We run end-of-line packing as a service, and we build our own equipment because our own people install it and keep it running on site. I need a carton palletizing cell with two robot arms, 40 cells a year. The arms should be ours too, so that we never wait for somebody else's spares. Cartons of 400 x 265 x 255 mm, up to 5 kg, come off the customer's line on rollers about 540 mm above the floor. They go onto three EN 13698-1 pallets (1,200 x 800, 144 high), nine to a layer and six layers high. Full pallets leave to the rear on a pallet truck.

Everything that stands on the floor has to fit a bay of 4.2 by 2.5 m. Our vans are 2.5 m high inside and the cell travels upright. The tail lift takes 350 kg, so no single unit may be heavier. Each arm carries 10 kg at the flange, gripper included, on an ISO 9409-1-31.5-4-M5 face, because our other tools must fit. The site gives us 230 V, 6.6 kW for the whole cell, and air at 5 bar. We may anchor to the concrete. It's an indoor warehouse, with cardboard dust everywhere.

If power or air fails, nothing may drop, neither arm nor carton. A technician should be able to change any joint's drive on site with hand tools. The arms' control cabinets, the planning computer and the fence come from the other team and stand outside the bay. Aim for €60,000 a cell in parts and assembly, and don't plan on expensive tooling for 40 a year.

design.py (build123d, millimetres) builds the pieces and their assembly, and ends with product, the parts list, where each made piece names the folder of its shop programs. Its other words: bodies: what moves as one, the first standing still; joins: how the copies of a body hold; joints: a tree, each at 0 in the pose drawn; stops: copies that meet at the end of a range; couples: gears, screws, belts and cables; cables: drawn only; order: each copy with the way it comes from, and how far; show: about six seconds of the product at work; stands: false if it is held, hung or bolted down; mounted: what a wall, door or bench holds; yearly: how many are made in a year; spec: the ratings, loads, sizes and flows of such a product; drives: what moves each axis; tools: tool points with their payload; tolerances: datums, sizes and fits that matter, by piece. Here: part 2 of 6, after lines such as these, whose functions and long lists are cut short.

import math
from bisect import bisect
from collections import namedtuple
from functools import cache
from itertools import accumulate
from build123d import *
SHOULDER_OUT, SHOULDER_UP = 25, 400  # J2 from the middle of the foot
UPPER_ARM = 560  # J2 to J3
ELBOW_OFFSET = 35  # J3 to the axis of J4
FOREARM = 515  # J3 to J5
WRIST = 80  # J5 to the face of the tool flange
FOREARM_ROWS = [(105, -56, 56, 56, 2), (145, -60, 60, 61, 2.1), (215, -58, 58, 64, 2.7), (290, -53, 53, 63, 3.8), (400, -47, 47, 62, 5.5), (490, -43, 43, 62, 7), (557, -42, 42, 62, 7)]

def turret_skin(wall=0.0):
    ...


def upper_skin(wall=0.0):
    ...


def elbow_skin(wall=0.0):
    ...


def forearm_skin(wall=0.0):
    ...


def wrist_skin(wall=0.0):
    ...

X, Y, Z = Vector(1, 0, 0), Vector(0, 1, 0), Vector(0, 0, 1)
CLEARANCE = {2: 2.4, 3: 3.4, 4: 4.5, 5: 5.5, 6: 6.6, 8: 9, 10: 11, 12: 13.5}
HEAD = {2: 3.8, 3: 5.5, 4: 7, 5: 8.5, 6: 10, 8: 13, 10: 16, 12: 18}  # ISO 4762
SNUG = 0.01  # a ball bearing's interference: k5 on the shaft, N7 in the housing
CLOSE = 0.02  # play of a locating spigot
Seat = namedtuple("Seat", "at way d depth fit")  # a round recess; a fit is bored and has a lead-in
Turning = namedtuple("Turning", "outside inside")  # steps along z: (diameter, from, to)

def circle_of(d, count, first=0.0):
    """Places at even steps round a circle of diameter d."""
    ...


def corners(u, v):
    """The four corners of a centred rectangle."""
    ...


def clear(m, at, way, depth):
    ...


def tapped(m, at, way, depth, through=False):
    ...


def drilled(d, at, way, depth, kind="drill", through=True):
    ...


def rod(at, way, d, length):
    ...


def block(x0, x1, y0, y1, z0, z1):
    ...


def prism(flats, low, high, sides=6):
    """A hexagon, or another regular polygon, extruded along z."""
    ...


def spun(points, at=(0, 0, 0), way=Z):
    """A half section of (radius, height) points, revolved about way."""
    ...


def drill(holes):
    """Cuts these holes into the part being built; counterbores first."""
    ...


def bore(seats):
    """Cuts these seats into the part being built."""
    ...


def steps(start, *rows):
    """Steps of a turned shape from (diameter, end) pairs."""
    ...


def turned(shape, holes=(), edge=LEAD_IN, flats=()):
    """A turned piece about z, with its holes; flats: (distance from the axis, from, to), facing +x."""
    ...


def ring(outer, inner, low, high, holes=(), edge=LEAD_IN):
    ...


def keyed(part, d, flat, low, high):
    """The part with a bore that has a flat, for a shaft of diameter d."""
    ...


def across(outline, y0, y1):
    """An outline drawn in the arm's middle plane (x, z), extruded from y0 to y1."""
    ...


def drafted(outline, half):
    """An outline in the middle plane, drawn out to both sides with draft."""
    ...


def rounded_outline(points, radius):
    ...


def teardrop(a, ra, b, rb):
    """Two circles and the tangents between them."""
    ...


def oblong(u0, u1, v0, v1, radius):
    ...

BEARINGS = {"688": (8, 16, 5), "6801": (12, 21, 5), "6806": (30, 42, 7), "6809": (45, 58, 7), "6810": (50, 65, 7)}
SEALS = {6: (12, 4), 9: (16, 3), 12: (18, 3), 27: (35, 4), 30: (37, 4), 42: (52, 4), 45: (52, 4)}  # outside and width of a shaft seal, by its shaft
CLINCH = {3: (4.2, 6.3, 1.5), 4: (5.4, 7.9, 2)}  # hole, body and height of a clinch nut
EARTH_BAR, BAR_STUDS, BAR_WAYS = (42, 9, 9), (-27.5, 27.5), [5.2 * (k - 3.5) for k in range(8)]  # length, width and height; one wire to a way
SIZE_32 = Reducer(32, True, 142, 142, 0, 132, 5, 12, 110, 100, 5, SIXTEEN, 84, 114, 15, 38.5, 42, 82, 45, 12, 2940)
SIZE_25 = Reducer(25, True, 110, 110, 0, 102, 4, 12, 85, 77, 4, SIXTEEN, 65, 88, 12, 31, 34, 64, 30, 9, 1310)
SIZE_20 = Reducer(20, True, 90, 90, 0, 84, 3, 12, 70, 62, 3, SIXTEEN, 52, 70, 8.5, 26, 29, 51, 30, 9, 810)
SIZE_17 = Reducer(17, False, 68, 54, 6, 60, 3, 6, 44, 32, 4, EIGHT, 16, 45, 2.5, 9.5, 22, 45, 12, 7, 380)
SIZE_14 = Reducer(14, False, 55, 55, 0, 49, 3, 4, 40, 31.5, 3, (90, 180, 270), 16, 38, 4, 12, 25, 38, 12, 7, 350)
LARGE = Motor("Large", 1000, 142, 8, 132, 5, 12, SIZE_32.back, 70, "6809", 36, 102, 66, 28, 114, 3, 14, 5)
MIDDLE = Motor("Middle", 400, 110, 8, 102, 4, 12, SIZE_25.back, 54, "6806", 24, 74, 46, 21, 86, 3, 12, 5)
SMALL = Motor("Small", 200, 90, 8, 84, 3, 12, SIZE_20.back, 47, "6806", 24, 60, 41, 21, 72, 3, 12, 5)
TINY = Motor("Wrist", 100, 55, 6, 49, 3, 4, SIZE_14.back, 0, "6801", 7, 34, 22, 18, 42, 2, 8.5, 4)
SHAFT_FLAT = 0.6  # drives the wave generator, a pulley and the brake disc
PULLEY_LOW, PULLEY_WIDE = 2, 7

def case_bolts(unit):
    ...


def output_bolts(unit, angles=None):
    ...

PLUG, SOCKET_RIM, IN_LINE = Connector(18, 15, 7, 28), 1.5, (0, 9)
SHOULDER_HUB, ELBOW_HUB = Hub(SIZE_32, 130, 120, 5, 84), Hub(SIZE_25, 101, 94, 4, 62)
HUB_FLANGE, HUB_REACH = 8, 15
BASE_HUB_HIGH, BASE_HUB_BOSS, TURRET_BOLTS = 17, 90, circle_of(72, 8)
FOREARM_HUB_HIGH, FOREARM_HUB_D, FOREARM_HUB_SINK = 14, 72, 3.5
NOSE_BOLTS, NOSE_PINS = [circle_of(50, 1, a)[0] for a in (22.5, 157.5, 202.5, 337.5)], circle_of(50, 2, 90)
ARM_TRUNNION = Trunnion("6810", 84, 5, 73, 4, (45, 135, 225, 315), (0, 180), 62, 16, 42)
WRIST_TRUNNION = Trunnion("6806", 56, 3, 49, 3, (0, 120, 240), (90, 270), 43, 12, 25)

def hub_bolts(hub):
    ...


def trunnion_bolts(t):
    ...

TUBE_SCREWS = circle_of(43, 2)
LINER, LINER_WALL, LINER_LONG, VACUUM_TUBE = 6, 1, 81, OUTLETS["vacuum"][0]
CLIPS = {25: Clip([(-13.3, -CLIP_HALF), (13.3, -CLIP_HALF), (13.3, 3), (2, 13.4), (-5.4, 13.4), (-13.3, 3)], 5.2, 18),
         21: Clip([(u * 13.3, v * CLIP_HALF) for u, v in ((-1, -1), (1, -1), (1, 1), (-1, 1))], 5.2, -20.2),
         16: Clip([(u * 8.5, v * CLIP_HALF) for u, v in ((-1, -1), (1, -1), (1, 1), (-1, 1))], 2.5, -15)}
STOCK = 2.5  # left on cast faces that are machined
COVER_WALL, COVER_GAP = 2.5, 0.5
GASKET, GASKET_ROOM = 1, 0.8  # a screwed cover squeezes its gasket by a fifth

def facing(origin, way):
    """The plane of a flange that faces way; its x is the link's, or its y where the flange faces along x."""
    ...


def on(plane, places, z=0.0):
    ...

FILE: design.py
def zero_mark(skin, at, way):
    """A dimple where a line from at meets a link's skin. Each axis has one on both its links; side by side, they fix the encoder's turn count."""
    return drilled(3, skin.find_intersection_points(Axis(at, way))[0][0] - way, way, 2.5, "mark", False)


def cartridge_seats(face, unit, motor, mouth, ledge):
    """The stepped bore for a cartridge whose output lies in the plane face; it opens at mouth, above that plane."""
    shoulder, way = -unit.length - motor.thick, -face.z_dir
    return [Seat(on(face, [(0, 0)], mouth)[0], way, unit.case, mouth - shoulder, True), Seat(on(face, [(0, 0)], shoulder)[0], way, motor.tube + 1, ledge, False)]


def cartridge_holes(face, unit, motor, depth, through=True):
    return [tapped(unit.m, at, -face.z_dir, depth, through) for at in on(face, case_bolts(unit), -unit.length - motor.thick)]


def bearing_seats(face, name, proud=4):
    """Spot face, seat and lip for a ball bearing whose outer face lies in the plane face."""
    _, d, wide = BEARINGS[name]
    way = -face.z_dir
    return [Seat(face.origin - way * proud, way, d + 5, proud, False), Seat(face.origin, way, d - SNUG, wide, True), Seat(face.origin + way * wide, way, d - 4, 4, False)]


def flange_seats(face, flange, spigot, wall):
    """Spot face and pilot bore for a hub or trunnion whose flange bears on the plane face."""
    way = -face.z_dir
    return [Seat(face.origin - way * 7, way, flange + 2, 7, False), Seat(face.origin, way, spigot, wall + 1, True)]


def cover(skin, room, outline, inside, window, seam, screws, m, seat, spots=()):
    """The part of a link's skin beyond y = seam and within outline, hollow within inside, with a boss for each screw. Outside window its rim is set back for the gasket."""
    side = math.copysign(1, seam)
    bosses = [rod((x, seam - 2 * side, z), Y * side, HEAD[m] + 4, 40) for x, z in screws]
    hollow = (room & across(inside, seam - side, seam + 40 * side)).cut(*bosses)
    holes = [h for x, z in screws for h in (drilled(HEAD[m] + 1, (x, seam + side * seat, z), Y * side, 30, "spot"), clear(m, (x, seam, z), Y * side, seat))]
    outer = skin & across(outline, seam, seam + 40 * side)
    rebate = across(Face.make_rect(1400, 1400) - window, seam - side, seam + GASKET_ROOM * side)
    with BuildPart() as piece:
        add(outer)
        add(hollow, mode=Mode.SUBTRACT, clean=False)
        add(rebate, mode=Mode.SUBTRACT, clean=False)
        drill([*holes, *spots])
    return piece.part


def mirrored(part):
    with BuildPart() as piece:
        add(part)
        mirror(about=Plane.XZ, mode=Mode.REPLACE)
    return piece.part


# ---------------------------------------------------------------- base
FOOT, FOOT_HIGH, FOOT_BOLTS, FOOT_WASHER = 208, 18, 174, 2
FOOT_RELIEF = (114, 2)  # under the middle of the foot's front edge
BASE_D, BASE_HIGH, BASE_WALL = 200, 210, 8
FOOT_BLEND = (3.5, 16)  # how far the drum flares into the foot, and over what height
TURRET_SEAT = 215
J1_FACE = facing((0, 0, TURRET_SEAT - BASE_HUB_HIGH), Z)
DECK, LEDGE = 203, 15  # the recess that the stop's dog runs in; the ledge under a cartridge's flange
# The stop of J1. At 172 degrees a lug under the turret meets the tooth of a slider, which lies between two steel tubes in a curved pocket.
# A tube folds under about 15 kN over 30 mm, and is then replaced. Its 450 J barely cover the loaded, stretched arm and its rotor at full speed,
# and don't cover a motor that still pushes.
STOP_TRACK, STOP_DEEP, STOP_CORNER = (74, 92.5), 16, 3  # the pocket's radii, its depth and its corners
CRUSH_TUBE, CRUSH_ANGLE, CRUSH_OUT = (14, 1.5, 50), 28, 81.2  # diameter, wall and length; where its middle lies
TOOTH_ANGLE, LUG_ANGLE, TOOTH_ROOT = 3, 5, 79  # half of each one's arc; the dog's rim passes inside the tooth, and keeps the slider down
STOP_PLAY, DOG_THICK = 0.5, 8
BOX_BACK, BOX_HALF, BOX_LOW, BOX_HIGH = -150, 74, 52, 196  # the connector box at the rear
PLATE_FACE = Plane((BOX_BACK, 0, (BOX_LOW + BOX_HIGH) / 2), x_dir=-Y, z_dir=-X)
PLATE_SCREWS, WINDOW = corners(124, 120), (108, 108)
BASE_SEATS = [Seat(Z * BASE_HIGH, -Z, BASE_D - 14, BASE_HIGH - DECK, False), *cartridge_seats(J1_FACE, SIZE_32, LARGE, DECK - J1_FACE.origin.Z, LEDGE + 1)]
BASE_HOLES = [*cartridge_holes(J1_FACE, SIZE_32, LARGE, LEDGE),
              *(h for x, y in corners(FOOT_BOLTS, FOOT_BOLTS) for h in (drilled(22, (x, y, FOOT_HIGH + 5), -Z, 5, "spot"), clear(10, (x, y, 0), Z, FOOT_HIGH))),
              *(drilled(8, (0, y, 0), Z, 9, "ream", False) for y in (-92, 92)), *(tapped(4, at, X, 12, True) for at in on(PLATE_FACE, PLATE_SCREWS))]
BASE_MARK = drilled(3, (0, -BASE_D / 2 - 1, BASE_HIGH - 5), Y, 2.5, "mark", False)


def sector(inner, outer, half):
    """A piece of a ring, from -half to half degrees."""
    with BuildSketch() as outline:
        Circle(outer)
        Circle(inner, mode=Mode.SUBTRACT)
        Polygon((0, 0), *(circle_of(4 * outer, 1, a)[0] for a in (-half, 0, half)), align=None, mode=Mode.INTERSECT)
    return outline.sketch.face()


def track_outline(reach, inset, corner):
    """The stop's track between two faces that stand square to the crush tubes, reach beyond the tubes' middles."""
    with BuildSketch() as outline:
        add(sector(STOP_TRACK[0] + inset, STOP_TRACK[1] - inset, 60))
        for s in (1, -1):
            with Locations(Rot(0, 0, s * CRUSH_ANGLE) * Pos(CRUSH_OUT, s * (reach + 50))):
                Rectangle(100, 100, mode=Mode.SUBTRACT)
        fillet(outline.vertices().filter_by(lambda v: abs(v.Y) > 1), corner)
    return outline.sketch.face()


def stop_pocket():
    return track_outline(CRUSH_TUBE[2] / 2 + STOP_PLAY, 0, STOP_CORNER).moved(Pos(0, 0, DECK - STOP_DEEP))


def slider_outlines():
    """Its body and its tooth."""
    return track_outline(-CRUSH_TUBE[2] / 2, STOP_PLAY, 1), sector(TOOTH_ROOT, STOP_TRACK[1] - STOP_PLAY, TOOTH_ANGLE)


def make_stop_slider():
    body_outline, tooth = slider_outlines()
    with BuildPart() as slider:
        extrude(body_outline, STOP_DEEP, Z)
        extrude(tooth, STOP_DEEP + DOG_THICK, Z)
    return slider.part


def make_crush_tube():
    d, wall, long = CRUSH_TUBE
    return ring(d, d - 2 * wall, -long / 2, long / 2, edge=0)


@cache
def base_skin():
    """The casting's outside, with stock under the foot, on top and on the box."""
    foot = drafted(oblong(-FOOT / 2 - 1, FOOT / 2 + 1, -STOCK - 3, FOOT_HIGH + 4, 3), FOOT / 2)
    corner = Solid.extrude(oblong(-FOOT / 2 - 8, FOOT / 2 + 8, -FOOT / 2 - 1, FOOT / 2 + 1, 24).moved(Pos(0, 0, -10)), Z * 40)
    box = drafted(oblong(BOX_BACK - STOCK - 2, -20, BOX_LOW, BOX_HIGH, 10), BOX_HALF)
    r, (out, high), top = BASE_D / 2, FOOT_BLEND, BASE_HIGH + 2 * STOCK
    with BuildPart() as drum:
        with BuildSketch(Plane.XZ):
            with BuildLine():
                Polyline((r + out, FOOT_HIGH), (0, FOOT_HIGH), (0, top), (r, top), (r, FOOT_HIGH + high))
                TangentArc((r, FOOT_HIGH + high), (r + out, FOOT_HIGH), tangent=(0, -1))
            make_face()
        revolve(axis=Axis.Z)
    return (foot & corner).fuse(drum.part.solid(), box).clean().solid()


@cache
def base_room():
    inner, ledge = BASE_D / 2 - BASE_WALL, J1_FACE.origin.Z - SIZE_32.length - LARGE.thick - LEDGE
    drum = spun([(0, -12), (82, -12), (82, 16), (inner, 30), (inner, DECK - 15), (inner - 4, DECK - 11), (81, DECK - 11), (79, DECK - 14), (78, ledge + 4), (74, ledge), (0, ledge)])
    box = across(oblong(BOX_BACK + 10, -80, BOX_LOW + 8, BOX_HIGH - 8, 5), 7 - BOX_HALF, BOX_HALF - 7).cut(rod((0, 0, 0), Z, BASE_D, BASE_HIGH))
    way = block(-110, -50, -42, 42, BOX_LOW + 12, ledge - 2).fuse(block(-110, -80, -42, 42, ledge - 4, BOX_HIGH - 12))
    window = Solid.extrude(PLATE_FACE.offset(12) * oblong(-WINDOW[0] / 2, WINDOW[0] / 2, -WINDOW[1] / 2, WINDOW[1] / 2, 10), X * 25)
    pad = Solid.extrude(sector(70, 96, 51).moved(Pos(0, 0, DECK - STOP_DEEP - 7)), Z * 30)  # under the stop's pocket
    return drum.cut(pad).fuse(box, way, window).clean().solid()


def make_base():
    skin, room = base_skin(), base_room()
    with BuildPart() as base:
        add(skin)
        add(room, mode=Mode.SUBTRACT)
        add(block(BOX_BACK, 150, -150, 150, 0, BASE_HIGH), mode=Mode.INTERSECT)
        extrude(oblong(FOOT / 2 - 8, FOOT, -FOOT_RELIEF[0] / 2, FOOT_RELIEF[0] / 2, 10), FOOT_RELIEF[1], Z, mode=Mode.SUBTRACT)
        bore(BASE_SEATS)
        extrude(stop_pocket(), STOP_DEEP, Z, mode=Mode.SUBTRACT)
        drill([*BASE_HOLES, BASE_MARK])
    return base.part


# ---------------------------------------------------------------- turret
TURRET_LOW, TURRET_FLOOR, TURRET_WALL = 212, 227, 7
CHEEK, CHEEK_SEAT, CAP_SEAM, CAP_BORE = 66.5, 79, 112, 134  # a cheek's inner face, the seat in it, and its cap
SADDLE, SADDLE_HOLE, SADDLE_COVER = 283, 92, 114
SADDLE_SCREWS = circle_of(103, 4, 45)
TURRET_EARTH = Rot(0, 0, 67.5) * Pos(42, 0, TURRET_FLOOR + STOCK)
DOG_RIM, DOG_ARC, DOG_PCD = (56.5, TOOTH_ROOT - 1), 50, 128
DOG_SCREWS, DOG_PINS = ([circle_of(DOG_PCD, 1, 180 + a)[0] for a in angles] for angles in ((-40, 0, 40), (-20, 20)))
DOG_HOLES = [*(clear(6, (x, y, DOG_THICK), -Z, DOG_THICK) for x, y in DOG_SCREWS), *(drilled(8, (x, y, DOG_THICK), -Z, DOG_THICK, "ream") for x, y in DOG_PINS)]
J2 = (SHOULDER_OUT, SHOULDER_UP)
TURRET_DRIVEN, TURRET_FREE = facing((J2[0], CHEEK_SEAT, J2[1]), Y), facing((J2[0], -CHEEK_SEAT, J2[1]), -Y)
CAP_CATCH, CAP_SKIRT = 4, 2  # how far under the seam a cap snaps in, and the wall of its skirt
TURRET_SEATS = [Seat(Z * TURRET_LOW, Z, BASE_HUB_BOSS, TURRET_SEAT - TURRET_LOW, True), Seat(Z * TURRET_SEAT, Z, 36, 16, True),
                *(Seat(Vector(J2[0], s * CAP_SEAM, J2[1]), -Y * s, CAP_BORE, 12, True) for s in (1, -1)),
                *flange_seats(TURRET_DRIVEN, SHOULDER_HUB.flange, SIZE_32.output, CHEEK_SEAT - CHEEK), *flange_seats(TURRET_FREE, ARM_TRUNNION.flange, ARM_TRUNNION.spigot, CHEEK_SEAT - CHEEK)]
TURRET_SPOTS = [drilled(15, (x, y, TURRET_FLOOR + STOCK), -Z, STOCK, "spot") for x, y in TURRET_BOLTS]
SADDLE_HOLES = [*(tapped(4, (x, y, SADDLE), -Z, 8, True) for x, y in SADDLE_SCREWS), *(tapped(3, (x, y, TURRET_FLOOR + STOCK), -Z, 9) for x, y in TUBE_SCREWS), tapped(4, TURRET_EARTH.position, -Z, 9)]
CHEEK_HOLES = [*(tapped(SHOULDER_HUB.m, at, -Y, CHEEK_SEAT - CHEEK, True) for at in on(TURRET_DRIVEN, hub_bolts(SHOULDER_HUB))), *(tapped(4, at, Y, CHEEK_SEAT - CHEEK, True) for at in on(TURRET_FREE, trunnion_bolts(ARM_TRUNNION))),
               *(drilled(5, (at.X, -CHEEK - TURRET_WALL, at.Z), Y, TURRET_WALL) for at in on(TURRET_DRIVEN, hub_bolts(SHOULDER_HUB)[1::3]))]  # the last four are tooling holes
TURRET_HOLES = [*(clear(8, (x, y, TURRET_SEAT), Z, TURRET_FLOOR + STOCK - TURRET_SEAT) for x, y in TURRET_BOLTS),
                *(tapped(6, (x, y, TURRET_LOW), Z, 12, True) for x, y in DOG_SCREWS), *(drilled(8, (x, y, TURRET_LOW), Z, 12, "ream") for x, y in DOG_PINS)]


def saddle_outline(drop=0.0):
    """The room between the cheeks; its floor falls away where the upper arm swings down."""
    top = SADDLE + STOCK - drop
    return rounded_outline([(-125, 262 - drop), (-62, top), (58, top), (125, 222 - drop), (125, 500), (-125, 500)], 12)


def cap_outline(inset=0.0):
    return teardrop(J2, 95 - inset, (J2[0] - 8, J2[1] - 22), 74 - inset)


@cache
def turret_gap():
    return drafted(saddle_outline(), CHEEK).fuse(rod(Z * SADDLE, Z, SADDLE_COVER + 2, 8))


@cache
def turret_room():
    walls = [across(saddle_outline(STOCK + 8), -CHEEK - TURRET_WALL, CHEEK + TURRET_WALL), block(-120, 120, -120, 120, 190, TURRET_LOW + 12), rod(Z * 200, Z, 96, TURRET_FLOOR + STOCK - 200),
             rod((J2[0], CHEEK, J2[1]), Y, SHOULDER_HUB.flange + 6, CHEEK_SEAT + STOCK - CHEEK), rod((J2[0], -CHEEK, J2[1]), -Y, 90, CHEEK_SEAT + STOCK - CHEEK),
             *(across(cap_outline(-6), s * (CAP_SEAM - 9), s * 140) for s in (1, -1))]
    return turret_skin(TURRET_WALL).cut(*walls).fuse(rod(Z * (SADDLE - 15), Z, SADDLE_HOLE, 25))


def turret_marks():
    return [zero_mark(turret_skin(), (0, -150, TURRET_LOW + 6), Y), zero_mark(turret_skin(), (-150, -CHEEK - 8, J2[1] + 15), X)]


def make_turret():
    skin, room, gap = turret_skin(), turret_room(), turret_gap()
    flats = [block(-120, 120, -120, 120, 190, TURRET_LOW), *(across(cap_outline(), s * CAP_SEAM, s * 140) for s in (1, -1))]
    with BuildPart() as turret:
        add(skin)
        add([gap, *flats], mode=Mode.SUBTRACT, clean=False)
        add(room, mode=Mode.SUBTRACT, clean=False)
        bore(TURRET_SEATS)
        add([rod((J2[0], s * (CAP_SEAM - CAP_CATCH), J2[1]), -Y * s, CAP_BORE + 2, 3) for s in (1, -1)], mode=Mode.SUBTRACT, clean=False)
        drill(TURRET_HOLES + TURRET_SPOTS + SADDLE_HOLES + CHEEK_HOLES + turret_marks())
    return turret.part


@cache
def make_left_turret_cap():
    """A smooth cap. Four barbs on its skirt catch 0.7 behind a ledge in the cheek."""
    r, centre, end = CAP_BORE / 2 - 0.35, Vector(J2[0], CAP_SEAM, J2[1]), CAP_CATCH + 2.8
    outer = turret_skin() & across(cap_outline(COVER_GAP), CAP_SEAM, 140)
    skirt = lambda start, stop: spun([(r - CAP_SKIRT, start), (r, start), (r, stop), (r - CAP_SKIRT, stop)], centre, -Y)
    hollow = turret_skin(COVER_WALL) & rod(centre - Y, Y, CAP_BORE + 4, 30).cut(skirt(-30, 2))
    bead = spun([(r - 1, CAP_CATCH + 0.2), (r + 1.05, CAP_CATCH + 0.2), (r + 1.05, CAP_CATCH + 0.9), (r - 0.1, end - 0.1), (r - 1, end - 0.1)], centre, -Y)
    barbs = [bead & block(-6, 6, 90, 140, 0, 90).rotate(Axis.Y, a).moved(Pos(J2[0], 0, J2[1])) for a in range(0, 360, 90)]
    with BuildPart() as cap:
        add(outer)
        add([hollow, block(-75, J2[0] - r - 1, CAP_SEAM - 1, CAP_SEAM + 1.2, J2[1] - 4, J2[1] + 4)], mode=Mode.SUBTRACT, clean=False)
        add([skirt(0, end), *barbs], clean=False)
    return cap.part


def make_right_turret_cap():
    return mirrored(make_left_turret_cap())


def make_stop_dog():
    with BuildPart() as dog:
        with BuildSketch() as outline:
            with Locations(Rot(0, 0, 180)):
                add([sector(*DOG_RIM, DOG_ARC), sector(DOG_RIM[0], STOP_TRACK[1] - STOP_PLAY, LUG_ANGLE)])
            fillet(outline.vertices().filter_by(lambda v: abs(v.Y) > 1 and (v.X < -DOG_RIM[1] + 1 or abs(v.Y) > 20)), 1)
        extrude(amount=DOG_THICK)
        drill(DOG_HOLES)
    return dog.part


def make_saddle_cover():
    with BuildPart() as piece:
        with BuildSketch():
            Circle(SADDLE_COVER / 2)
            with Locations(*SADDLE_SCREWS):
                Circle(CLEARANCE[4] / 2, mode=Mode.SUBTRACT)
        extrude(amount=3)
    return piece.part


# ---------------------------------------------------------------- upper arm
UPPER_WALL = 7
SPINE_HIGH, SPINE_SIDE = 2.5, [(31, 75), (31, 155), (19, 175), (19, 425)]  # the raised band down the back: half its width, and the height on the arm
J2_FACE, J2_BEARING = facing((0, CHEEK_SEAT - HUB_REACH, 0), Y), facing((0, ARM_TRUNNION.reach - CHEEK_SEAT, 0), -Y)
EAR, EAR_SEAT, EAR_SEAM = 59, 71.5, 101  # an ear's inner face, the seat in it, and its cover
EAR_DRIVEN, EAR_FREE = facing((0, EAR_SEAT, UPPER_ARM), Y), facing((0, -EAR_SEAT, UPPER_ARM), -Y)
EAR_SCREWS = [(0, 621), (0, 450), *((s * x, z) for s in (1, -1) for x, z in ((41, 606), (60, 570), (56, 528), (42, 482)))]
UPPER_SEATS = [Seat(J2_FACE.origin + Y * 2, -Y, SIZE_32.case + 4, 6, False), *cartridge_seats(J2_FACE, SIZE_32, LARGE, -4, LEDGE + 1), *bearing_seats(J2_BEARING, ARM_TRUNNION.bearing),
               *flange_seats(EAR_DRIVEN, ELBOW_HUB.flange, SIZE_25.output, EAR_SEAT - EAR), *flange_seats(EAR_FREE, ARM_TRUNNION.flange, ARM_TRUNNION.spigot, EAR_SEAT - EAR)]
UPPER_HOLES = [*cartridge_holes(J2_FACE, SIZE_32, LARGE, LEDGE), *(tapped(4, (x, s * EAR_SEAM, z), -Y * s, 10, True) for s in (1, -1) for x, z in EAR_SCREWS),
               *(tapped(ELBOW_HUB.m, at, -Y, EAR_SEAT - EAR, True) for at in on(EAR_DRIVEN, hub_bolts(ELBOW_HUB))), *(tapped(4, at, Y, EAR_SEAT - EAR, True) for at in on(EAR_FREE, trunnion_bolts(ARM_TRUNNION)))]
TOOLING_HOLES = [*(drilled(5, (x, -66, 0), Y, 10) for x in (-47, 47)), *(drilled(5, (x, -68, 486), Y, 136) for x in (-16, 16))]


def slot_outline(drop=0.0):
    """The room between the ears; its floor is a ridge, so that the forearm can fold both ways."""
    return rounded_outline([(-95, 388 - drop), (-6, 444 - drop), (70, 338 - drop), (95, 338 - drop), (95, 655), (-95, 655)], 12)


@cache
def upper_spine():
    outline = rounded_outline([(0, SPINE_SIDE[0][1] - 25), *SPINE_SIDE, *((-y, z) for y, z in SPINE_SIDE[::-1])], 10)
    return upper_skin().moved(Pos(-SPINE_HIGH, 0, 0)) & Solid.extrude(Plane.YZ.offset(-100) * outline, X * 32)


def ear_cover_outline(inset=0.0):
    return teardrop((0, UPPER_ARM), 92 - inset, (0, 482), 50 - inset)


def ear_window(inset=0.0):
    return teardrop((0, UPPER_ARM), 55 - inset, (0, 490), 30 - inset)


@cache
def upper_gap():
    return drafted(slot_outline(), EAR)


@cache
def upper_room():
    ledge = J2_FACE.origin.Y - SIZE_32.length - LARGE.thick - LEDGE
    walls = [across(slot_outline(9), -EAR - UPPER_WALL, EAR + UPPER_WALL), rod(Y * ledge, Y, 160, 90), rod(-Y * 54.5, -Y, 78, 20),
             rod((0, EAR, UPPER_ARM), Y, ELBOW_HUB.flange + 6, EAR_SEAT + STOCK - EAR), rod((0, -EAR, UPPER_ARM), -Y, 90, EAR_SEAT + STOCK - EAR),
             *(across(ear_cover_outline(-7), s * (EAR_SEAM - 10), s * 140) for s in (1, -1))]
    return upper_skin(UPPER_WALL).cut(*walls).fuse(*(across(ear_window(), s * (EAR_SEAM - 12), s * 125) for s in (1, -1)))


def upper_marks():
    return [zero_mark(upper_skin(), (-150, -45, 15), X), zero_mark(upper_skin(), (150, -EAR - 8, UPPER_ARM), -X)]


def make_upper_arm():
    skin, spine, room, gap = upper_skin(), upper_spine(), upper_room(), upper_gap()
    flats = [across(ear_cover_outline(), s * EAR_SEAM, s * 140) for s in (1, -1)]
    with BuildPart() as arm:
        add(skin)
        add(spine, clean=False)
        add([gap, *flats], mode=Mode.SUBTRACT, clean=False)
        add(room, mode=Mode.SUBTRACT, clean=False)
        bore(UPPER_SEATS)
        drill(UPPER_HOLES + TOOLING_HOLES + upper_marks())
    return arm.part


@cache
def make_left_elbow_cover():
    return cover(upper_skin(), upper_skin(COVER_WALL), ear_cover_outline(COVER_GAP), ear_window(-2), ear_window(-0.5), EAR_SEAM, EAR_SCREWS, 4, 4)


def make_elbow_gasket():
    return plate_piece(teardrop((0, UPPER_ARM), 69, (0, 482), 48) - ear_window(-1), GASKET, through(GASKET, 4, EAR_SCREWS))


def make_right_elbow_cover():
    return mirrored(make_left_elbow_cover())


# ---------------------------------------------------------------- elbow housing
ELBOW_WALL, NOSE, NOSE_PLATE = 6, 106, 91
J3_EXIT = 30  # the harness leaves the motor's cover so many degrees above the housing's x
J3_FACE, J3_BEARING = facing((0, EAR_SEAT - HUB_REACH, 0), Y).rotated((0, 90 - J3_EXIT, 0)), facing((0, ARM_TRUNNION.reach - EAR_SEAT, 0), -Y)
J4_FACE = facing((NOSE - 3 + FOREARM_HUB_HIGH, 0, 0), -X)  # in the forearm's frame
NOSE_FACE = facing((NOSE - 3, 0, ELBOW_OFFSET), -X)
HATCH_TILT = 28  # the hatch at the back lets a key reach the screws of J4
HATCH = Plane(Vector(-64, 0, 0).rotate(Axis.Y, HATCH_TILT), x_dir=-Y, z_dir=(-X).rotate(Axis.Y, HATCH_TILT))
HATCH_SCREWS = [(y, s) for y in (-39, 39) for s in (-14, 22)]

ELBOW_SEATS = [Seat(J3_FACE.origin + Y * 2, -Y, SIZE_25.case + 4, 4.5, False), *cartridge_seats(J3_FACE, SIZE_25, MIDDLE, -2.5, 13), *bearing_seats(J3_BEARING, ARM_TRUNNION.bearing),
               Seat(Vector(NOSE, 0, ELBOW_OFFSET), -X, FOREARM_HUB_D, 3, True), Seat(NOSE_FACE.origin, -X, 35.4, 2.1, False), Seat(NOSE_FACE.origin - X * 2.1, -X, 24, 14, True)]
ELBOW_HOLES = [*cartridge_holes(J3_FACE, SIZE_25, MIDDLE, 12), *(h for at in on(NOSE_FACE, NOSE_BOLTS) for h in (clear(6, at, -X, 16), drilled(13, (NOSE_PLATE - 6, at.Y, at.Z), X, 6, "spot"))),
               *(drilled(6, at, -X, 16, "ream") for at in on(NOSE_FACE, NOSE_PINS)), *(tapped(3, at, -HATCH.z_dir, 6) for at in on(HATCH, HATCH_SCREWS))]


def hatch_pocket(inset=0.0, lift=0.0):
    return Solid.extrude(HATCH.offset(lift) * oblong(inset - 46, 46 - inset, inset - 30, 38 - inset, 10 - inset), HATCH.z_dir * 30)


@cache
def elbow_room():
    ledge = J3_FACE.origin.Y - SIZE_25.length - MIDDLE.thick - 12
    walls = [rod(Y * ledge, Y, SIZE_25.case + 17, 80), block(-36, 36, 8, 36, 45, 95), rod(-Y * 47, -Y, 78, 20), block(NOSE_PLATE - 2, 120, -70, 70, -40, 110), Solid.extrude(HATCH.offset(-10) * oblong(-60, 60, -37, 45, 5), HATCH.z_dir * 30)]
    ways = [Solid.extrude(Plane.YZ.offset(-90) * oblong(a, b, ELBOW_OFFSET - 21, ELBOW_OFFSET + 21, 6), X * 160) for a, b in ((16, 31), (-31, -15))]
    return elbow_skin(ELBOW_WALL).cut(*walls).fuse(*ways)


def elbow_marks():
    return [zero_mark(elbow_skin(), (0, -40, -150), Z), zero_mark(elbow_skin(), (NOSE - 6, 0, 150), -Z)]


def make_elbow_housing():
    skin, room, pocket = elbow_skin(), elbow_room(), hatch_pocket()
    with BuildPart() as housing:
        add(skin)
        add([block(NOSE, 120, -70, 70, -40, 110), pocket], mode=Mode.SUBTRACT, clean=False)
        add(room, mode=Mode.SUBTRACT, clean=False)
        bore(ELBOW_SEATS)
        drill(ELBOW_HOLES + elbow_marks())
    return housing.part


def make_elbow_hatch():
    outer = elbow_skin() & hatch_pocket(COVER_GAP)
    hollow = elbow_skin(COVER_WALL) & Solid.extrude(HATCH.offset(-1) * oblong(-32, 32, -24, 32, 6), HATCH.z_dir * 30)
    with BuildPart() as hatch:
        add(outer)
        add(hollow, mode=Mode.SUBTRACT, clean=False)
        drill([h for at in on(HATCH, HATCH_SCREWS) for h in (drilled(6.5, at + HATCH.z_dir * 3, HATCH.z_dir, 20, "spot"), clear(3, at, HATCH.z_dir, 3))])
    return hatch.part


# ---------------------------------------------------------------- forearm
FOREARM_WALL, ROOT, NOTCH, NOTCH_BLEND, FORK = 5, 107.5, 448, 12, 34.5
FLANK_SEAM, FLANK_START, FLANK_WALL = 50, 246, 8
AXIS_SPOT = (16, 0.6)  # diameter and depth
J5_FACE = facing((FOREARM, 27, 0), -Y)
FORK_FREE = facing((FOREARM, -44, 0), -Y)
J5_MOTOR = facing((299, 50.5, 0), Y)  # the flange of the J5 motor
MOTOR_PLATE, MOTOR_PLATE_THICK = 76, 3
PLATE_SEAT = J5_MOTOR.offset(-TINY.thick - MOTOR_PLATE_THICK)
PLATE_SLOTS = circle_of(65, 4)
CABLE_SIDE_SCREWS = [(x, s * z) for x, z in ((265, 34), (345, 32), (425, 30), (501, 30)) for s in (1, -1)]
BELT_SIDE_SCREWS = [*CABLE_SIDE_SCREWS[:6], (484, 30), (484, -30)]  # the last pair clears the reducer
J5_CASE = J5_FACE.offset(SIZE_17.flange - SIZE_17.length)
# A holder hangs in the window under the cable cover. It carries the sockets of J5 and J6, and the clip that ends the harness's twist in J4.
HOLDER_XS, HOLDER_HALF, HOLDER_WALL = (338, 386, 406), 21.7, 2  # its wall, and the two ends of its bridge
HOLDER_FLOOR, HOLDER_BRIDGE = -6, 3  # the bridge's face, and its thickness
HOLDER_SOCKETS, SOCKET_TAIL, SOCKET_RING = {"J5": (-17.5, -10), "J6": (-17.5, 10)}, 18, 3  # (y, z)
HOLDER_SCREWS, HOLDER_CLIP = [(395, s * 27) for s in (1, -1)], 400
FOREARM_SEATS = [*cartridge_seats(J4_FACE, SIZE_20, SMALL, J4_FACE.origin.X - ROOT, 15),
                 Seat(Vector(FOREARM, FLANK_SEAM, 0), -Y, SIZE_17.case + 0.6, FLANK_SEAM - J5_CASE.origin.Y, False), Seat(J5_CASE.origin, -Y, SIZE_17.ring, 10, True),
                 *flange_seats(FORK_FREE, WRIST_TRUNNION.flange - 1.4, WRIST_TRUNNION.spigot, 10),
                 Seat(PLATE_SEAT.origin + Y * 9, -Y, MOTOR_PLATE + 4, 9, False), Seat(PLATE_SEAT.origin, -Y, TINY.pcd + 6, 9, False)]
FOREARM_HOLES = [*cartridge_holes(J4_FACE, SIZE_20, SMALL, 9, False), *(tapped(3, at, -Y, J5_CASE.origin.Y - FORK, True) for at in on(J5_CASE, case_bolts(SIZE_17))),
                 *(tapped(3, at, Y, -FORK - at.Y, True) for at in on(FORK_FREE, trunnion_bolts(WRIST_TRUNNION))), *(tapped(3, at, -Y, 8, True) for at in on(PLATE_SEAT, PLATE_SLOTS)),
                 *(tapped(3, (x, s * FLANK_SEAM, z), -Y * s, FLANK_WALL + 3 if x < NOTCH else FLANK_SEAM - FORK, True) for s, places in ((1, BELT_SIDE_SCREWS), (-1, CABLE_SIDE_SCREWS)) for x, z in places),
                 *(tapped(3, (x, -FLANK_SEAM, z), Y, FLANK_WALL + 3, True) for x, z in HOLDER_SCREWS)]


def flank_outline(inset=0.0):
    return oblong(FLANK_START + inset, 600, inset - 58, 58 - inset, 30 - inset)


@cache
def forearm_gap():
    gap = drafted(oblong(NOTCH, 575, -64, 64, NOTCH_BLEND + 3), FORK)
    return gap.fillet(NOTCH_BLEND, [edge for edge in gap.edges() if abs(edge.center().Y) > FORK - 0.1])


@cache
def forearm_room():
    ledge = J4_FACE.origin.X + SIZE_20.length + SMALL.thick + 14
    walls = [block(90, ledge, -80, 80, -80, 80), block(NOTCH - 6, 600, -80, 80, -80, 80), rod(PLATE_SEAT.origin - Y * 8, Y, MOTOR_PLATE + 10, 30),
             *(across(flank_outline(-5), s * (FLANK_SEAM - FLANK_WALL), s * 80) for s in (1, -1))]
    windows = [across(oblong(278, 432, -22, 22, 15), -36, -70), across(oblong(356, 432, -20, 20, 15), 36, 70)]
    return forearm_skin(FOREARM_WALL).cut(*walls).fuse(*windows)


def forearm_marks():
    return [zero_mark(forearm_skin(), (x, y, 150), -Z) for x, y in ((ROOT + 6, 0), (FOREARM, -FORK - 5))]


def make_forearm():
    skin, room, gap = forearm_skin(), forearm_room(), forearm_gap()
    flats = [block(90, ROOT, -80, 80, -80, 80), *(across(flank_outline(), s * FLANK_SEAM, s * 80) for s in (1, -1))]
    with BuildPart() as arm:
        add(skin)
        add([gap, *flats], mode=Mode.SUBTRACT, clean=False)
        add(room, mode=Mode.SUBTRACT, clean=False)
        bore(FOREARM_SEATS)
        drill(FOREARM_HOLES + forearm_marks())
    return arm.part


def axis_spot(side):
    """The shallow round recess in a cover, on the axis of J5."""
    return drilled(AXIS_SPOT[0], (FOREARM, side * (FOREARM_ROWS[-1][3] - AXIS_SPOT[1]), 0), Y * side, 5, "spot")


def flank_window(inset=0.0):
    return teardrop((FLANK_START + 42, 0), 37 - inset, (FOREARM, 0), 35.5 - inset)


def make_forearm_gasket():
    """The same on both flanks; the covers' other screws stand inside it."""
    rear, wide, nose = FLANK_START + 1.5, 44.5, 39
    with BuildSketch() as outline:
        with BuildLine():
            Polyline((FOREARM, nose), (rear + 4, wide), (rear, wide - 10), (rear, 10 - wide), (rear + 4, -wide), (FOREARM, -nose))
            ThreePointArc((FOREARM, -nose), (FOREARM + nose, 0), (FOREARM, nose))
        make_face()
    return plate_piece(outline.sketch.face() - flank_window(), GASKET, through(GASKET, 3, CABLE_SIDE_SCREWS[:2]))


def make_belt_cover():
    """It seats on its bosses and on a land round its rear end."""
    inside = teardrop((FLANK_START + 42, 0), 36, (FOREARM, 0), 35)
    seat = flank_window(1.5) + (flank_window(0.3) & oblong(FLANK_START - 5, FLANK_START + 42, -50, 50, 1))
    return cover(forearm_skin(), forearm_skin(2.0), flank_outline(COVER_GAP), inside, seat, FLANK_SEAM, BELT_SIDE_SCREWS, 3, 3, [axis_spot(1)])


def make_cable_cover():
    inside = teardrop((FLANK_START + 42, 0), 36, (FOREARM, 0), 32)
    return cover(forearm_skin(), forearm_skin(2.0), flank_outline(COVER_GAP), inside, flank_window(0.3), -FLANK_SEAM, CABLE_SIDE_SCREWS, 3, 3, [axis_spot(-1)])


def make_socket_holder():
    (wall, near, far), half, thick, (y, _) = HOLDER_XS, HOLDER_HALF, HOLDER_WALL, HOLDER_SOCKETS["J5"]
    top, bottom, seam = y - 12, HOLDER_FLOOR + HOLDER_BRIDGE, -FLANK_SEAM - thick
    with BuildPart() as holder:
        with BuildSketch(Plane.XY.offset(-half)):
            Polygon((wall, bottom), (wall, top), (near - 22, top), (near, seam), (far, seam), (far, bottom), align=None)
        extrude(amount=2 * half)
        add([block(wall + thick, near, seam, bottom, thick - half, half - thick), block(near, far, seam, HOLDER_FLOOR, thick - half, half - thick)], mode=Mode.SUBTRACT)
        add([across(oblong(near, far, *sorted((s * (half - thick), z + s * 4)), 0.5), seam, -FLANK_SEAM) for s, (_, z) in zip((1, -1), HOLDER_SCREWS)])
        drill([*(drilled(PLUG.thread + 0.4, (wall, *at), X, thick) for at in HOLDER_SOCKETS.values()), *(clear(3, (x, seam, z), Y, thick) for x, z in HOLDER_SCREWS),
               clear(3, (HOLDER_CLIP, HOLDER_FLOOR, CLIPS[16].screw), Y, HOLDER_BRIDGE)])
    return holder.part


# The belt drive of J5
PULLEY_TEETH, PULLEY_D, BELT_WIDE, BELT_THICK = 20, 18.3, 6, 1.2  # 3 mm pitch
INPUT_FACE = facing((FOREARM, J5_FACE.origin.Y + SIZE_17.length, 0), Y)  # the back of the J5 reducer
INPUT_CAP = Turning(steps(-3, (26, -1.5), (SIZE_17.back - CLOSE, 0), (SIZE_17.case, 2.5), (24, 3)), steps(-3, (21 - SNUG, 2), (17, 3)))
INPUT_CAP_HOLES = [clear(3, (x, y, 2.5), -Z, 2.5) for x, y in case_bolts(SIZE_17)]
INPUT_NOSE = SIZE_17.race - SIZE_17.length  # the shaft's second bearing sits beyond this, in the reducer's output ring
INPUT_SHAFT = Turning(steps(INPUT_NOSE - 5, (8 - CLOSE, INPUT_NOSE), (9.5, -10.5), (11 - CLOSE, -3.5), (14.5, -3), (12 + SNUG, 3.5), (11 - CLOSE, 10.5)), [])
INPUT_FLATS = [(5.5 - SHAFT_FLAT, -10.5, -3.5), (5.5 - SHAFT_FLAT, 3.5, 10.5)]


def make_input_cap():
    return turned(INPUT_CAP, INPUT_CAP_HOLES, 0.3)


def make_input_shaft():
    return turned(INPUT_SHAFT, edge=0.3, flats=INPUT_FLATS)


def make_motor_plate():
    """Its slots set the belt's tension."""
    with BuildPart() as plate:
        with BuildSketch():
            Circle(MOTOR_PLATE / 2)
            Circle(TINY.tube / 2 + 0.2, mode=Mode.SUBTRACT)
            with Locations(*PLATE_SLOTS):
                SlotCenterToCenter(2.4, CLEARANCE[3], mode=Mode.SUBTRACT)
        extrude(amount=MOTOR_PLATE_THICK)
        drill(MOTOR_PLATE_HOLES)
    return plate.part


MOTOR_PLATE_HOLES = [tapped(3, (x, y, MOTOR_PLATE_THICK), -Z, MOTOR_PLATE_THICK, True) for x, y in case_bolts(TINY)]


def toothed(d, teeth, groove, low, high):
    """A pulley's toothed drum."""
    with BuildPart() as drum:
        with BuildSketch(Plane.XY.offset(low)):
            Circle(d / 2)
            with PolarLocations(d / 2, teeth):
                Circle(groove / 2, mode=Mode.SUBTRACT)
        extrude(amount=high - low)
    return drum.part


def small_pulley(flanges):
    drum = toothed(PULLEY_D, PULLEY_TEETH, 1.8, 0, PULLEY_WIDE)
    with BuildPart() as pulley:
        add(drum)
        add([rod(Z * z, Z, PULLEY_D + 3, 0.4) for z in flanges])
    return keyed(pulley.part, 11, SHAFT_FLAT, 0, PULLEY_WIDE)


def make_wrist_pulley():
    return small_pulley((0, PULLEY_WIDE - 0.4))


def make_input_pulley():
    """It has no outer flange, so that the belt slides on."""
    return small_pulley((0,))


def belt(span, d, thick, wide):
    """A closed belt round two pulleys of diameter d, at the origin and at x = span."""
    with BuildPart() as band:
        with BuildSketch():
            with Locations((span / 2, 0)):
                SlotCenterToCenter(span, d + 2 * thick)
                SlotCenterToCenter(span, d, mode=Mode.SUBTRACT)
        extrude(amount=wide / 2, both=True)
    return band.part


def make_wrist_belt():
    return belt(FOREARM - J5_MOTOR.origin.X, PULLEY_D, BELT_THICK, BELT_WIDE)


# ---------------------------------------------------------------- wrist
WRIST_NOSE, WRIST_PLATE, WRIST_ROOM = 76, 23.5, 19.5
WRIST_DRIVEN, J5_BEARING = facing((0, J5_FACE.origin.Y, 0), -Y), facing((0, FORK_FREE.origin.Y + WRIST_TRUNNION.reach, 0), -Y)
J6_FACE = Plane((WRIST - 10, 0, 0), x_dir=-Z, z_dir=X)
WRIST_SEATS = [Seat(Y * 35, -Y, SIZE_17.ring + 2, 6, False), Seat(Y * 29, -Y, SIZE_17.output, 2, True), *bearing_seats(J5_BEARING, WRIST_TRUNNION.bearing)[:2],
               Seat(-Y * 25, Y, 40.4, 25 + WRIST_PLATE, False), *cartridge_seats(J6_FACE, SIZE_14, TINY, WRIST_NOSE - J6_FACE.origin.X, 36)]
WRIST_HOLES = [*(clear(4, at, -Y, 6) for at in on(WRIST_DRIVEN, output_bolts(SIZE_17))), *cartridge_holes(J6_FACE, SIZE_14, TINY, 9, False)]


@cache
def wrist_room():
    return spun([(0, -22), (27, -22), (30, -19), (30, 16.5), (27, WRIST_ROOM), (0, WRIST_ROOM)], way=Y)


def wrist_marks():
    return [zero_mark(wrist_skin(), (0, -20, 100), -Z), zero_mark(wrist_skin(), (WRIST_NOSE - 5, 0, -100), Z)]


def make_wrist_body():
    skin, room = wrist_skin(), wrist_room()
    with BuildPart() as wrist:
        add(skin)
        add([room, block(WRIST_NOSE, 90, -50, 50, -50, 50)], mode=Mode.SUBTRACT, clean=False)
        bore(WRIST_SEATS)
        drill(WRIST_HOLES + wrist_marks())
    return wrist.part


# The tool flange is ISO 9409-1-31.5-4-M5: spigot 40 h8, recess 20 H7, pin hole 5 H7. Its face is z = 0.
TOOL_PCD, TOOL_PIN, TOOL_RECESS = 31.5, 5, 4
TOOL_BOLTS = circle_of(TOOL_PCD, 4, 45)
BUSH_SEAT, SEAL_SEAT = -11, -TOOL_RECESS - SEALS[LINER][1]  # round the wrist liner's nose
TOOL_PILOT_PLAY = 0.08  # in the output ring of J6, so that the dowel beside it goes in too
TOOL_FLANGE = Turning(steps(-12, (SIZE_14.pilot - TOOL_PILOT_PLAY, -10), (40 - CLOSE, 0)), steps(-12, (LINER + 0.5, BUSH_SEAT), (LINER + 2, SEAL_SEAT), (SEALS[LINER][0], -TOOL_RECESS), (20, 0)))
TOOL_FLANGE_HOLES = [*(tapped(5, (x, y, 0), -Z, 10, True) for x, y in TOOL_BOLTS), drilled(TOOL_PIN, (TOOL_PCD / 2, 0, 0), -Z, 10, "ream"),
                     *(h for x, y in output_bolts(SIZE_14) for h in (drilled(6, (x, y, 0), -Z, 4, "spot"), clear(3, (x, y, 0), -Z, 10)))]


def make_tool_flange():
    return turned(TOOL_FLANGE, TOOL_FLANGE_HOLES)


def make_liner_bush():
    return ring(LINER + 2, LINER + 0.06, BUSH_SEAT, SEAL_SEAT, edge=0.3)


def make_vacuum_gasket():
    """It is pushed into the flange's recess, and the gripper squeezes it by a sixth."""
    return ring(20, 10, 0, 1.2 * TOOL_RECESS, edge=0)


def make_flange_seal():
    return turned(Turning([(55, -10, -4)], steps(-10, (49, -7), (40, -4))))


# ---------------------------------------------------------------- gripper, in the tool's frame
CUPS, CUP_D, CUP_LIP = corners(130, 66), 45, 100
BRACKET_TOP, BRACKET_THICK, BRACKET_TURN = 26, 6, 45
HOLDER_TOP, HOLDER_END = BRACKET_TOP + BRACKET_THICK, 66
GRIPPER_BOLTS = circle_of(TOOL_PCD, 4)
G_EIGHTH = 9.728  # G1/8, ISO 228
PORT_Z = 15  # the vacuum ports round the hub meet a blind hole in its middle
HUB_D, NIPPLE = 66, 10
PORT_WAYS = [Vector(x, y).normalized() for x, y in CUPS]
GRIPPER_HUB, GRIPPER_SEAT = Turning([(HUB_D, -3, BRACKET_TOP)], []), Seat(-Z * 3, Z, 40 + CLOSE, 3, True)
PIN_WAY = X.rotate(Axis.Z, -BRACKET_TURN)
GRIPPER_HUB_HOLES = [*(clear(5, (x, y, 0), Z, BRACKET_TOP) for x, y in GRIPPER_BOLTS), drilled(5.1, PIN_WAY * TOOL_PCD / 2, Z, 6, through=False), drilled(8, (0, 0, 0), Z, PORT_Z + 4, through=False)]
GRIPPER_MARK = drilled(3, PIN_WAY * HUB_D / 2 + Z * 2, -PIN_WAY, 1.5, "mark", False)  # the zero mark of J6
BRACKET_HOLES = [clear(5, (x, y, 0), Z, BRACKET_THICK) for x, y in GRIPPER_BOLTS]
GRIPPER_PORTS = [h for way in PORT_WAYS for h in (drilled(4.2, way * HUB_D / 2 + Z * PORT_Z, -way, 31), tapped(5, way * HUB_D / 2 + Z * PORT_Z, -way, 8, True))]
HOLDER_LONG = HOLDER_END - HOLDER_TOP
HOLDER = Turning(steps(0, (42, 14), (28, 22), (16, HOLDER_LONG)), steps(0, (6.8, 22), (8.8, HOLDER_LONG)))
HOLDER_TAPS = [tapped(8, (0, 0, 0), Z, 12, True), tapped(G_EIGHTH, (0, 0, HOLDER_LONG), -Z, 9, True)]


def make_gripper_hub():
    with BuildPart() as hub:
        add(turned(GRIPPER_HUB))
        bore([GRIPPER_SEAT])
        drill([*GRIPPER_HUB_HOLES, *GRIPPER_PORTS, GRIPPER_MARK])
    return hub.part


def make_gripper_bracket():
    with BuildPart() as bracket:
        with BuildSketch() as plate:
            Circle(35)
            for x, y in CUPS[:2]:
                SlotCenterToCenter(2 * math.hypot(x, y), 26, rotation=math.degrees(math.atan2(y, x)))
            with Locations(*CUPS):
                Circle(22)
            fillet(plate.vertices().filter_by(lambda v: 50 < math.hypot(v.X, v.Y) < 60 or abs(v.X) < 30), 4)
            Circle(6, mode=Mode.SUBTRACT)
            with Locations(*CUPS):
                Circle(CLEARANCE[8] / 2, mode=Mode.SUBTRACT)
        extrude(amount=BRACKET_THICK)
        drill(BRACKET_HOLES)
    return bracket.part


def make_cup_holder():
    return turned(HOLDER, HOLDER_TAPS, 0.8)


def make_suction_cup():
    """A deep bell with a G1/8 stud; z = 0 is the holder's end. The stud is open, so that a cup which misses the carton spoils the vacuum at the switch."""
    r, lip = CUP_D / 2, CUP_LIP - HOLDER_END
    with BuildPart() as cup:
        with BuildSketch(Plane.XZ):
            with BuildLine():
                Polyline((7, 12), (7, 0), (G_EIGHTH / 2, 0), (G_EIGHTH / 2, -7), (2.5, -7), (2.5, 15))
                Polyline((2.5, 15), (0.64 * r, 21), (r - 2, lip), (r, lip))
                ThreePointArc((r, lip), (0.82 * r, 19), (7, 12))
            make_face()
        revolve(axis=Axis.Z)
    return cup.part


def make_banjo_elbow():
    """Push-in elbow with a hollow M8 bolt; its port faces +x."""
    with BuildPart() as elbow:
        with BuildSketch():
            RegularPolygon(7, 6, major_radius=False)
        extrude(amount=-4)
        add([rod(-Z * 4, -Z, 13, 12), rod((0, 0, 0), Z, 8, 15), rod((0, 0, PORT_Z - BRACKET_TOP), X, 9, 14)])
        add([rod(-Z * 13, Z, 4, 28), rod((0, 0, PORT_Z - BRACKET_TOP), X, 4, 14)], mode=Mode.SUBTRACT)
    return elbow.part


def make_tube_nipple():
    """Push-in fitting, M5 with a sealing coat."""
    with BuildPart() as nipple:
        add([prism(8, 0, NIPPLE), rod((0, 0, 0), -Z, 5, 6)])
        add([rod(Z * 2, Z, 4, NIPPLE), rod(-Z * 6, Z, 2.5, 9)], mode=Mode.SUBTRACT)
    return nipple.part


# ---------------------------------------------------------------- connector plate
PLATE_SIZE, PLATE_THICK = (138, 134), 2
# The motor connector is size 6B (EN 175301-801): flange 80 x 43, cut-out 48 x 35, M4 screws on 70 x 32.
SOCKET_AT, SOCKET_FLANGE, SOCKET_HOLE, SOCKET_SCREWS = (-12, -31), (80, 43), (48, 35), corners(70, 32)
SOCKET_HIGH, SOCKET_DEEP, HOOD, HOOD_OUTLET = 25, 16, (60, 43, 45), (60, 47)  # the outlet: how far aside, and how high
DATA_AT, VACUUM_AT, BULKHEAD = (42, -41), (42, -17), 12  # the M12 data socket and the vacuum line's bulkhead fitting
BOARD, BOARD_AT, BOARD_SCREWS, STANDOFF = (100, 52), (0, 25), corners(92, 44), 10
BUS_PLUG, PLUG_TOP = (-28, 10), STANDOFF + 9  # on the board
CELL_AT, CELL_RIVETS = (-19.5, -8), [(-23.2, 6), (23.2, -6)]  # the holder of the AA cell, which is riveted to the board
PLATE_EARTH = (-12, -7.5)  # the earth bar
PLATE_HOLES = [*(drilled(CLINCH[4][0], (SOCKET_AT[0] + x, SOCKET_AT[1] + y, PLATE_THICK), -Z, PLATE_THICK) for x, y in SOCKET_SCREWS),
               *(drilled(4, (PLATE_EARTH[0] + x, PLATE_EARTH[1], PLATE_THICK), -Z, PLATE_THICK) for x in BAR_STUDS)]


def encoder_plug(k):
    return -35 + 14 * k, 43


def make_connector_plate():
    with BuildPart() as plate:
        with BuildSketch():
            RectangleRounded(*PLATE_SIZE, 8)
            with Locations(*PLATE_SCREWS):
                Circle(CLEARANCE[4] / 2, mode=Mode.SUBTRACT)
            with Locations(SOCKET_AT):
                RectangleRounded(*SOCKET_HOLE, 2, mode=Mode.SUBTRACT)
            with Locations(DATA_AT, VACUUM_AT):
                Circle(BULKHEAD / 2 + 0.15, mode=Mode.SUBTRACT)
            with Locations(*((BOARD_AT[0] + x, BOARD_AT[1] + y) for x, y in BOARD_SCREWS)):
                Circle(CLEARANCE[3] / 2, mode=Mode.SUBTRACT)
        extrude(amount=PLATE_THICK)
        drill(PLATE_HOLES)
    return plate.part


def make_base_socket():
    """Bulkhead housing with a 20-way insert and an earth contact."""
    with BuildPart() as socket:
        with BuildSketch():
            RectangleRounded(*SOCKET_FLANGE, 4)
            with Locations(*SOCKET_SCREWS):
                Circle(CLEARANCE[4] / 2, mode=Mode.SUBTRACT)
        extrude(amount=4)
        with BuildSketch():
            RectangleRounded(*HOOD[:2], 4)
        extrude(amount=SOCKET_HIGH)
        add([block(-22, 22, -16, 16, -SOCKET_DEEP, 0), block(-25, 25, -17, 17, SOCKET_HIGH, SOCKET_HIGH + 8)])
        add(block(-22, -16, 12, 17, SOCKET_HIGH, SOCKET_HIGH + 8).moved(Pos(-3, 0, 0)), mode=Mode.SUBTRACT)  # the keyway
    return socket.part


def make_base_plug():
    """A side-entry hood; its cable leaves toward -x. The lever that locks it on the socket is left undrawn"""
    with BuildPart() as plug:
        with BuildSketch(Plane.XY.offset(SOCKET_HIGH)):
            RectangleRounded(*HOOD[:2], 4)
        extrude(amount=HOOD[2])
        add(rod(Z * HOOD_OUTLET[1], -X, 34, HOOD_OUTLET[0]))
        add(block(-25, 25, -17, 17, SOCKET_HIGH, SOCKET_HIGH + 9), mode=Mode.SUBTRACT)
    return plug.part


def bulkhead(bore):
    """A fitting that goes through the plate from outside; a nut holds it."""
    with BuildPart() as fitting:
        add([prism(16, 0, 4), rod(-Z * 14, Z, BULKHEAD, 28)])
        add(rod(-Z * 14, Z, bore, 28) if bore else rod(Z * 6, Z, 8.5, 8), mode=Mode.SUBTRACT)
    return fitting.part


def make_data_socket():
    return bulkhead(0)


def make_vacuum_bulkhead():
    return bulkhead(VACUUM_TUBE)


def make_bulkhead_nut():
    with BuildPart() as nut:
        add(prism(16, 0, 3))
        add(rod((0, 0, 0), Z, BULKHEAD, 3), mode=Mode.SUBTRACT)
    return nut.part


def make_data_plug():
    return turned(Turning(steps(5, (17, 20), (15, 50)), steps(5, (BULKHEAD, 14.5), (0, 50))))


def make_standoff():
    with BuildPart() as post:
        with BuildSketch():
            RegularPolygon(2.75, 6, major_radius=False)
            Circle(1.5, mode=Mode.SUBTRACT)
        extrude(amount=STANDOFF)
    return post.part


def make_interface_board():
    with BuildPart() as board:
        with BuildSketch():
            Rectangle(*BOARD)
            with Locations(*BOARD_SCREWS):
                Circle(1.6, mode=Mode.SUBTRACT)
            with Locations(CELL_AT), Locations(*CELL_RIVETS):
                Circle(1.3, mode=Mode.SUBTRACT)
        extrude(amount=1.6)
    return board.part


# ---------------------------------------------------------------- flat and folded sheet
Fold = namedtuple("Fold", "thick radius path length")  # path: the middle of the sheet in (y, z); it runs along x


def folded(fold):
    """A sheet folded along x, centred on x = 0."""
    path = [Vector(*p) for p in fold.path]
    ways = [(b - a).normalized() for a, b in zip(path, path[1:])]
    lefts = [Vector(-w.Y, w.X) for w in ways]
    shifts = [lefts[0], *(a + b for a, b in zip(lefts, lefts[1:])), lefts[-1]]
    sides = [[p + s * side * fold.thick / 2 for p, s in zip(path, shifts)] for side in (1, -1)]
    with BuildSketch() as outline:
        Polygon(*sides[1], *sides[0][::-1], align=None)
        for k, (a, b) in enumerate(zip(ways, ways[1:]), 1):
            inner = a.cross(b).Z < 0
            for corner, radius in ((sides[inner][k], fold.radius), (sides[not inner][k], fold.radius + fold.thick)):
                fillet(outline.vertices().sort_by_distance(corner)[0], radius)
    return Solid.extrude((Plane.YZ.offset(-fold.length / 2) * outline.sketch).face(), X * fold.length)


def sheet_piece(fold, holes=(), windows=()):
    with BuildPart() as piece:
        add(folded(fold))
        if windows:
            add(list(windows), mode=Mode.SUBTRACT)
        drill(holes)
    return piece.part


def plate_piece(outline, thick, holes=()):
    with BuildPart() as piece:
        extrude(outline, thick, Z)
        drill(holes)
    return piece.part


def through(thick, m, places, tap=False):
    """Holes through a flat plate."""
    return [tapped(m, (x, y, thick), -Z, thick, True) if tap else clear(m, (x, y, thick), -Z, thick) for x, y in places]


# ---------------------------------------------------------------- lift; a station's origin is on the floor under J1
FLOOR_OUT = 298  # from J1 to the edge that an outer pallet stands at; the left plate is as narrow there as the right one
FLOOR_SIDES, FLOOR_ENDS = {"left": (-FLOOR_OUT, 264), "right": (-328, FLOOR_OUT)}, (-560, 665)  # each plate fills the bay between two pallets
FLOOR_THICK, FOOT_THICK = 12, 20
COLUMN_FACE, COLUMN_WIDE, COLUMN_DEEP = 480, 160, 140  # the rails lie on its face, behind the covers
COLUMN_LOW, COLUMN_TOP = FLOOR_THICK + FOOT_THICK, 2000
COLUMN_LONG, COLUMN_Y = COLUMN_TOP - COLUMN_LOW, COLUMN_FACE + COLUMN_DEEP / 2
CHANNEL = (80, 100)  # the belt runs in it
COLUMN_PORTS = [(s * x, y) for s in (1, -1) for x, y in ((68, -32), (65, 55))]
FOOT_SCREWS = [(x, y) for x in (-96, 96) for y in (-38, 20, 78)]
FOOT_WIDE, FOOT_BACK, ANCHOR_EDGE = 224, 96, 40
RAIL_X, RAIL_LOW, RAIL_LONG, RAIL_PITCH = 64, 210, 1560, 60  # size 25 rails, ISO 12090
RAIL_HOLES = [RAIL_PITCH / 2 + RAIL_PITCH * k for k in range(RAIL_LONG // RAIL_PITCH)]
RAIL_WIDE, BLOCK_WIDE = 23, 48
PAD, DATUM_HIGH = (45, 78), 3  # a pad for each rail is extruded on the column, and milled down to a seat and a shoulder
SEAT_EDGES = {1: RAIL_X - RAIL_WIDE / 2, -1: RAIL_X - RAIL_WIDE / 2 - 0.5}  # the right rail is set against its shoulder, the left one by the carriage
BLOCK_HIGH, BLOCK_LONG, BLOCK_SCREWS = 40, 84, corners(35, 35)
CARRIAGE, CARRIAGE_THICK = (180, 380), 20
CARRIAGE_FACE = COLUMN_FACE - BLOCK_HIGH - CARRIAGE_THICK
CARRIAGE_RIDGE = (RAIL_X - BLOCK_WIDE / 2 - 6, RAIL_X - BLOCK_WIDE / 2)  # the right guide blocks are set against it
BLOCKS = [(s * RAIL_X, z) for s in (1, -1) for z in (-140, 140)]
RAIL_CLAMP = (RAIL_X, 0)
BRACKET_SCREWS = [(s * 70, z) for s in (1, -1) for z in (-178, -70, 70, 178)]
CLAMP_SCREWS, CLAMP_BOLTS = [(0, z) for z in (-45, 0, 45)], corners(62, 40) + corners(62, 120)
# The arm stands on a disc at the end of a box beam. Two gussets carry the beam, and reach the carriage through the slits between the column's covers.
DISC, DISC_THICK, PLATFORM_THICK = 306, 12, 12
BEAM, BEAM_WALL, BEAM_ENDS, BEAM_MITRE = (80, 100), 6, (-35, 380), 50  # its front end slopes back under the disc
BEAM_MIDDLE, CARRIAGE_MIDDLE = -DISC_THICK - BEAM[1] / 2, 110  # from the arm's foot
GUSSET_X, BACK_PLATE_FACE = (BEAM[0] + PLATFORM_THICK) / 2, CARRIAGE_FACE - PLATFORM_THICK
GUSSET = [(160, -94), (BEAM_ENDS[1], -94), (BACK_PLATE_FACE, -71), (BACK_PLATE_FACE, 290), (BEAM_ENDS[1], 290), (300, 40), (160, 40)]
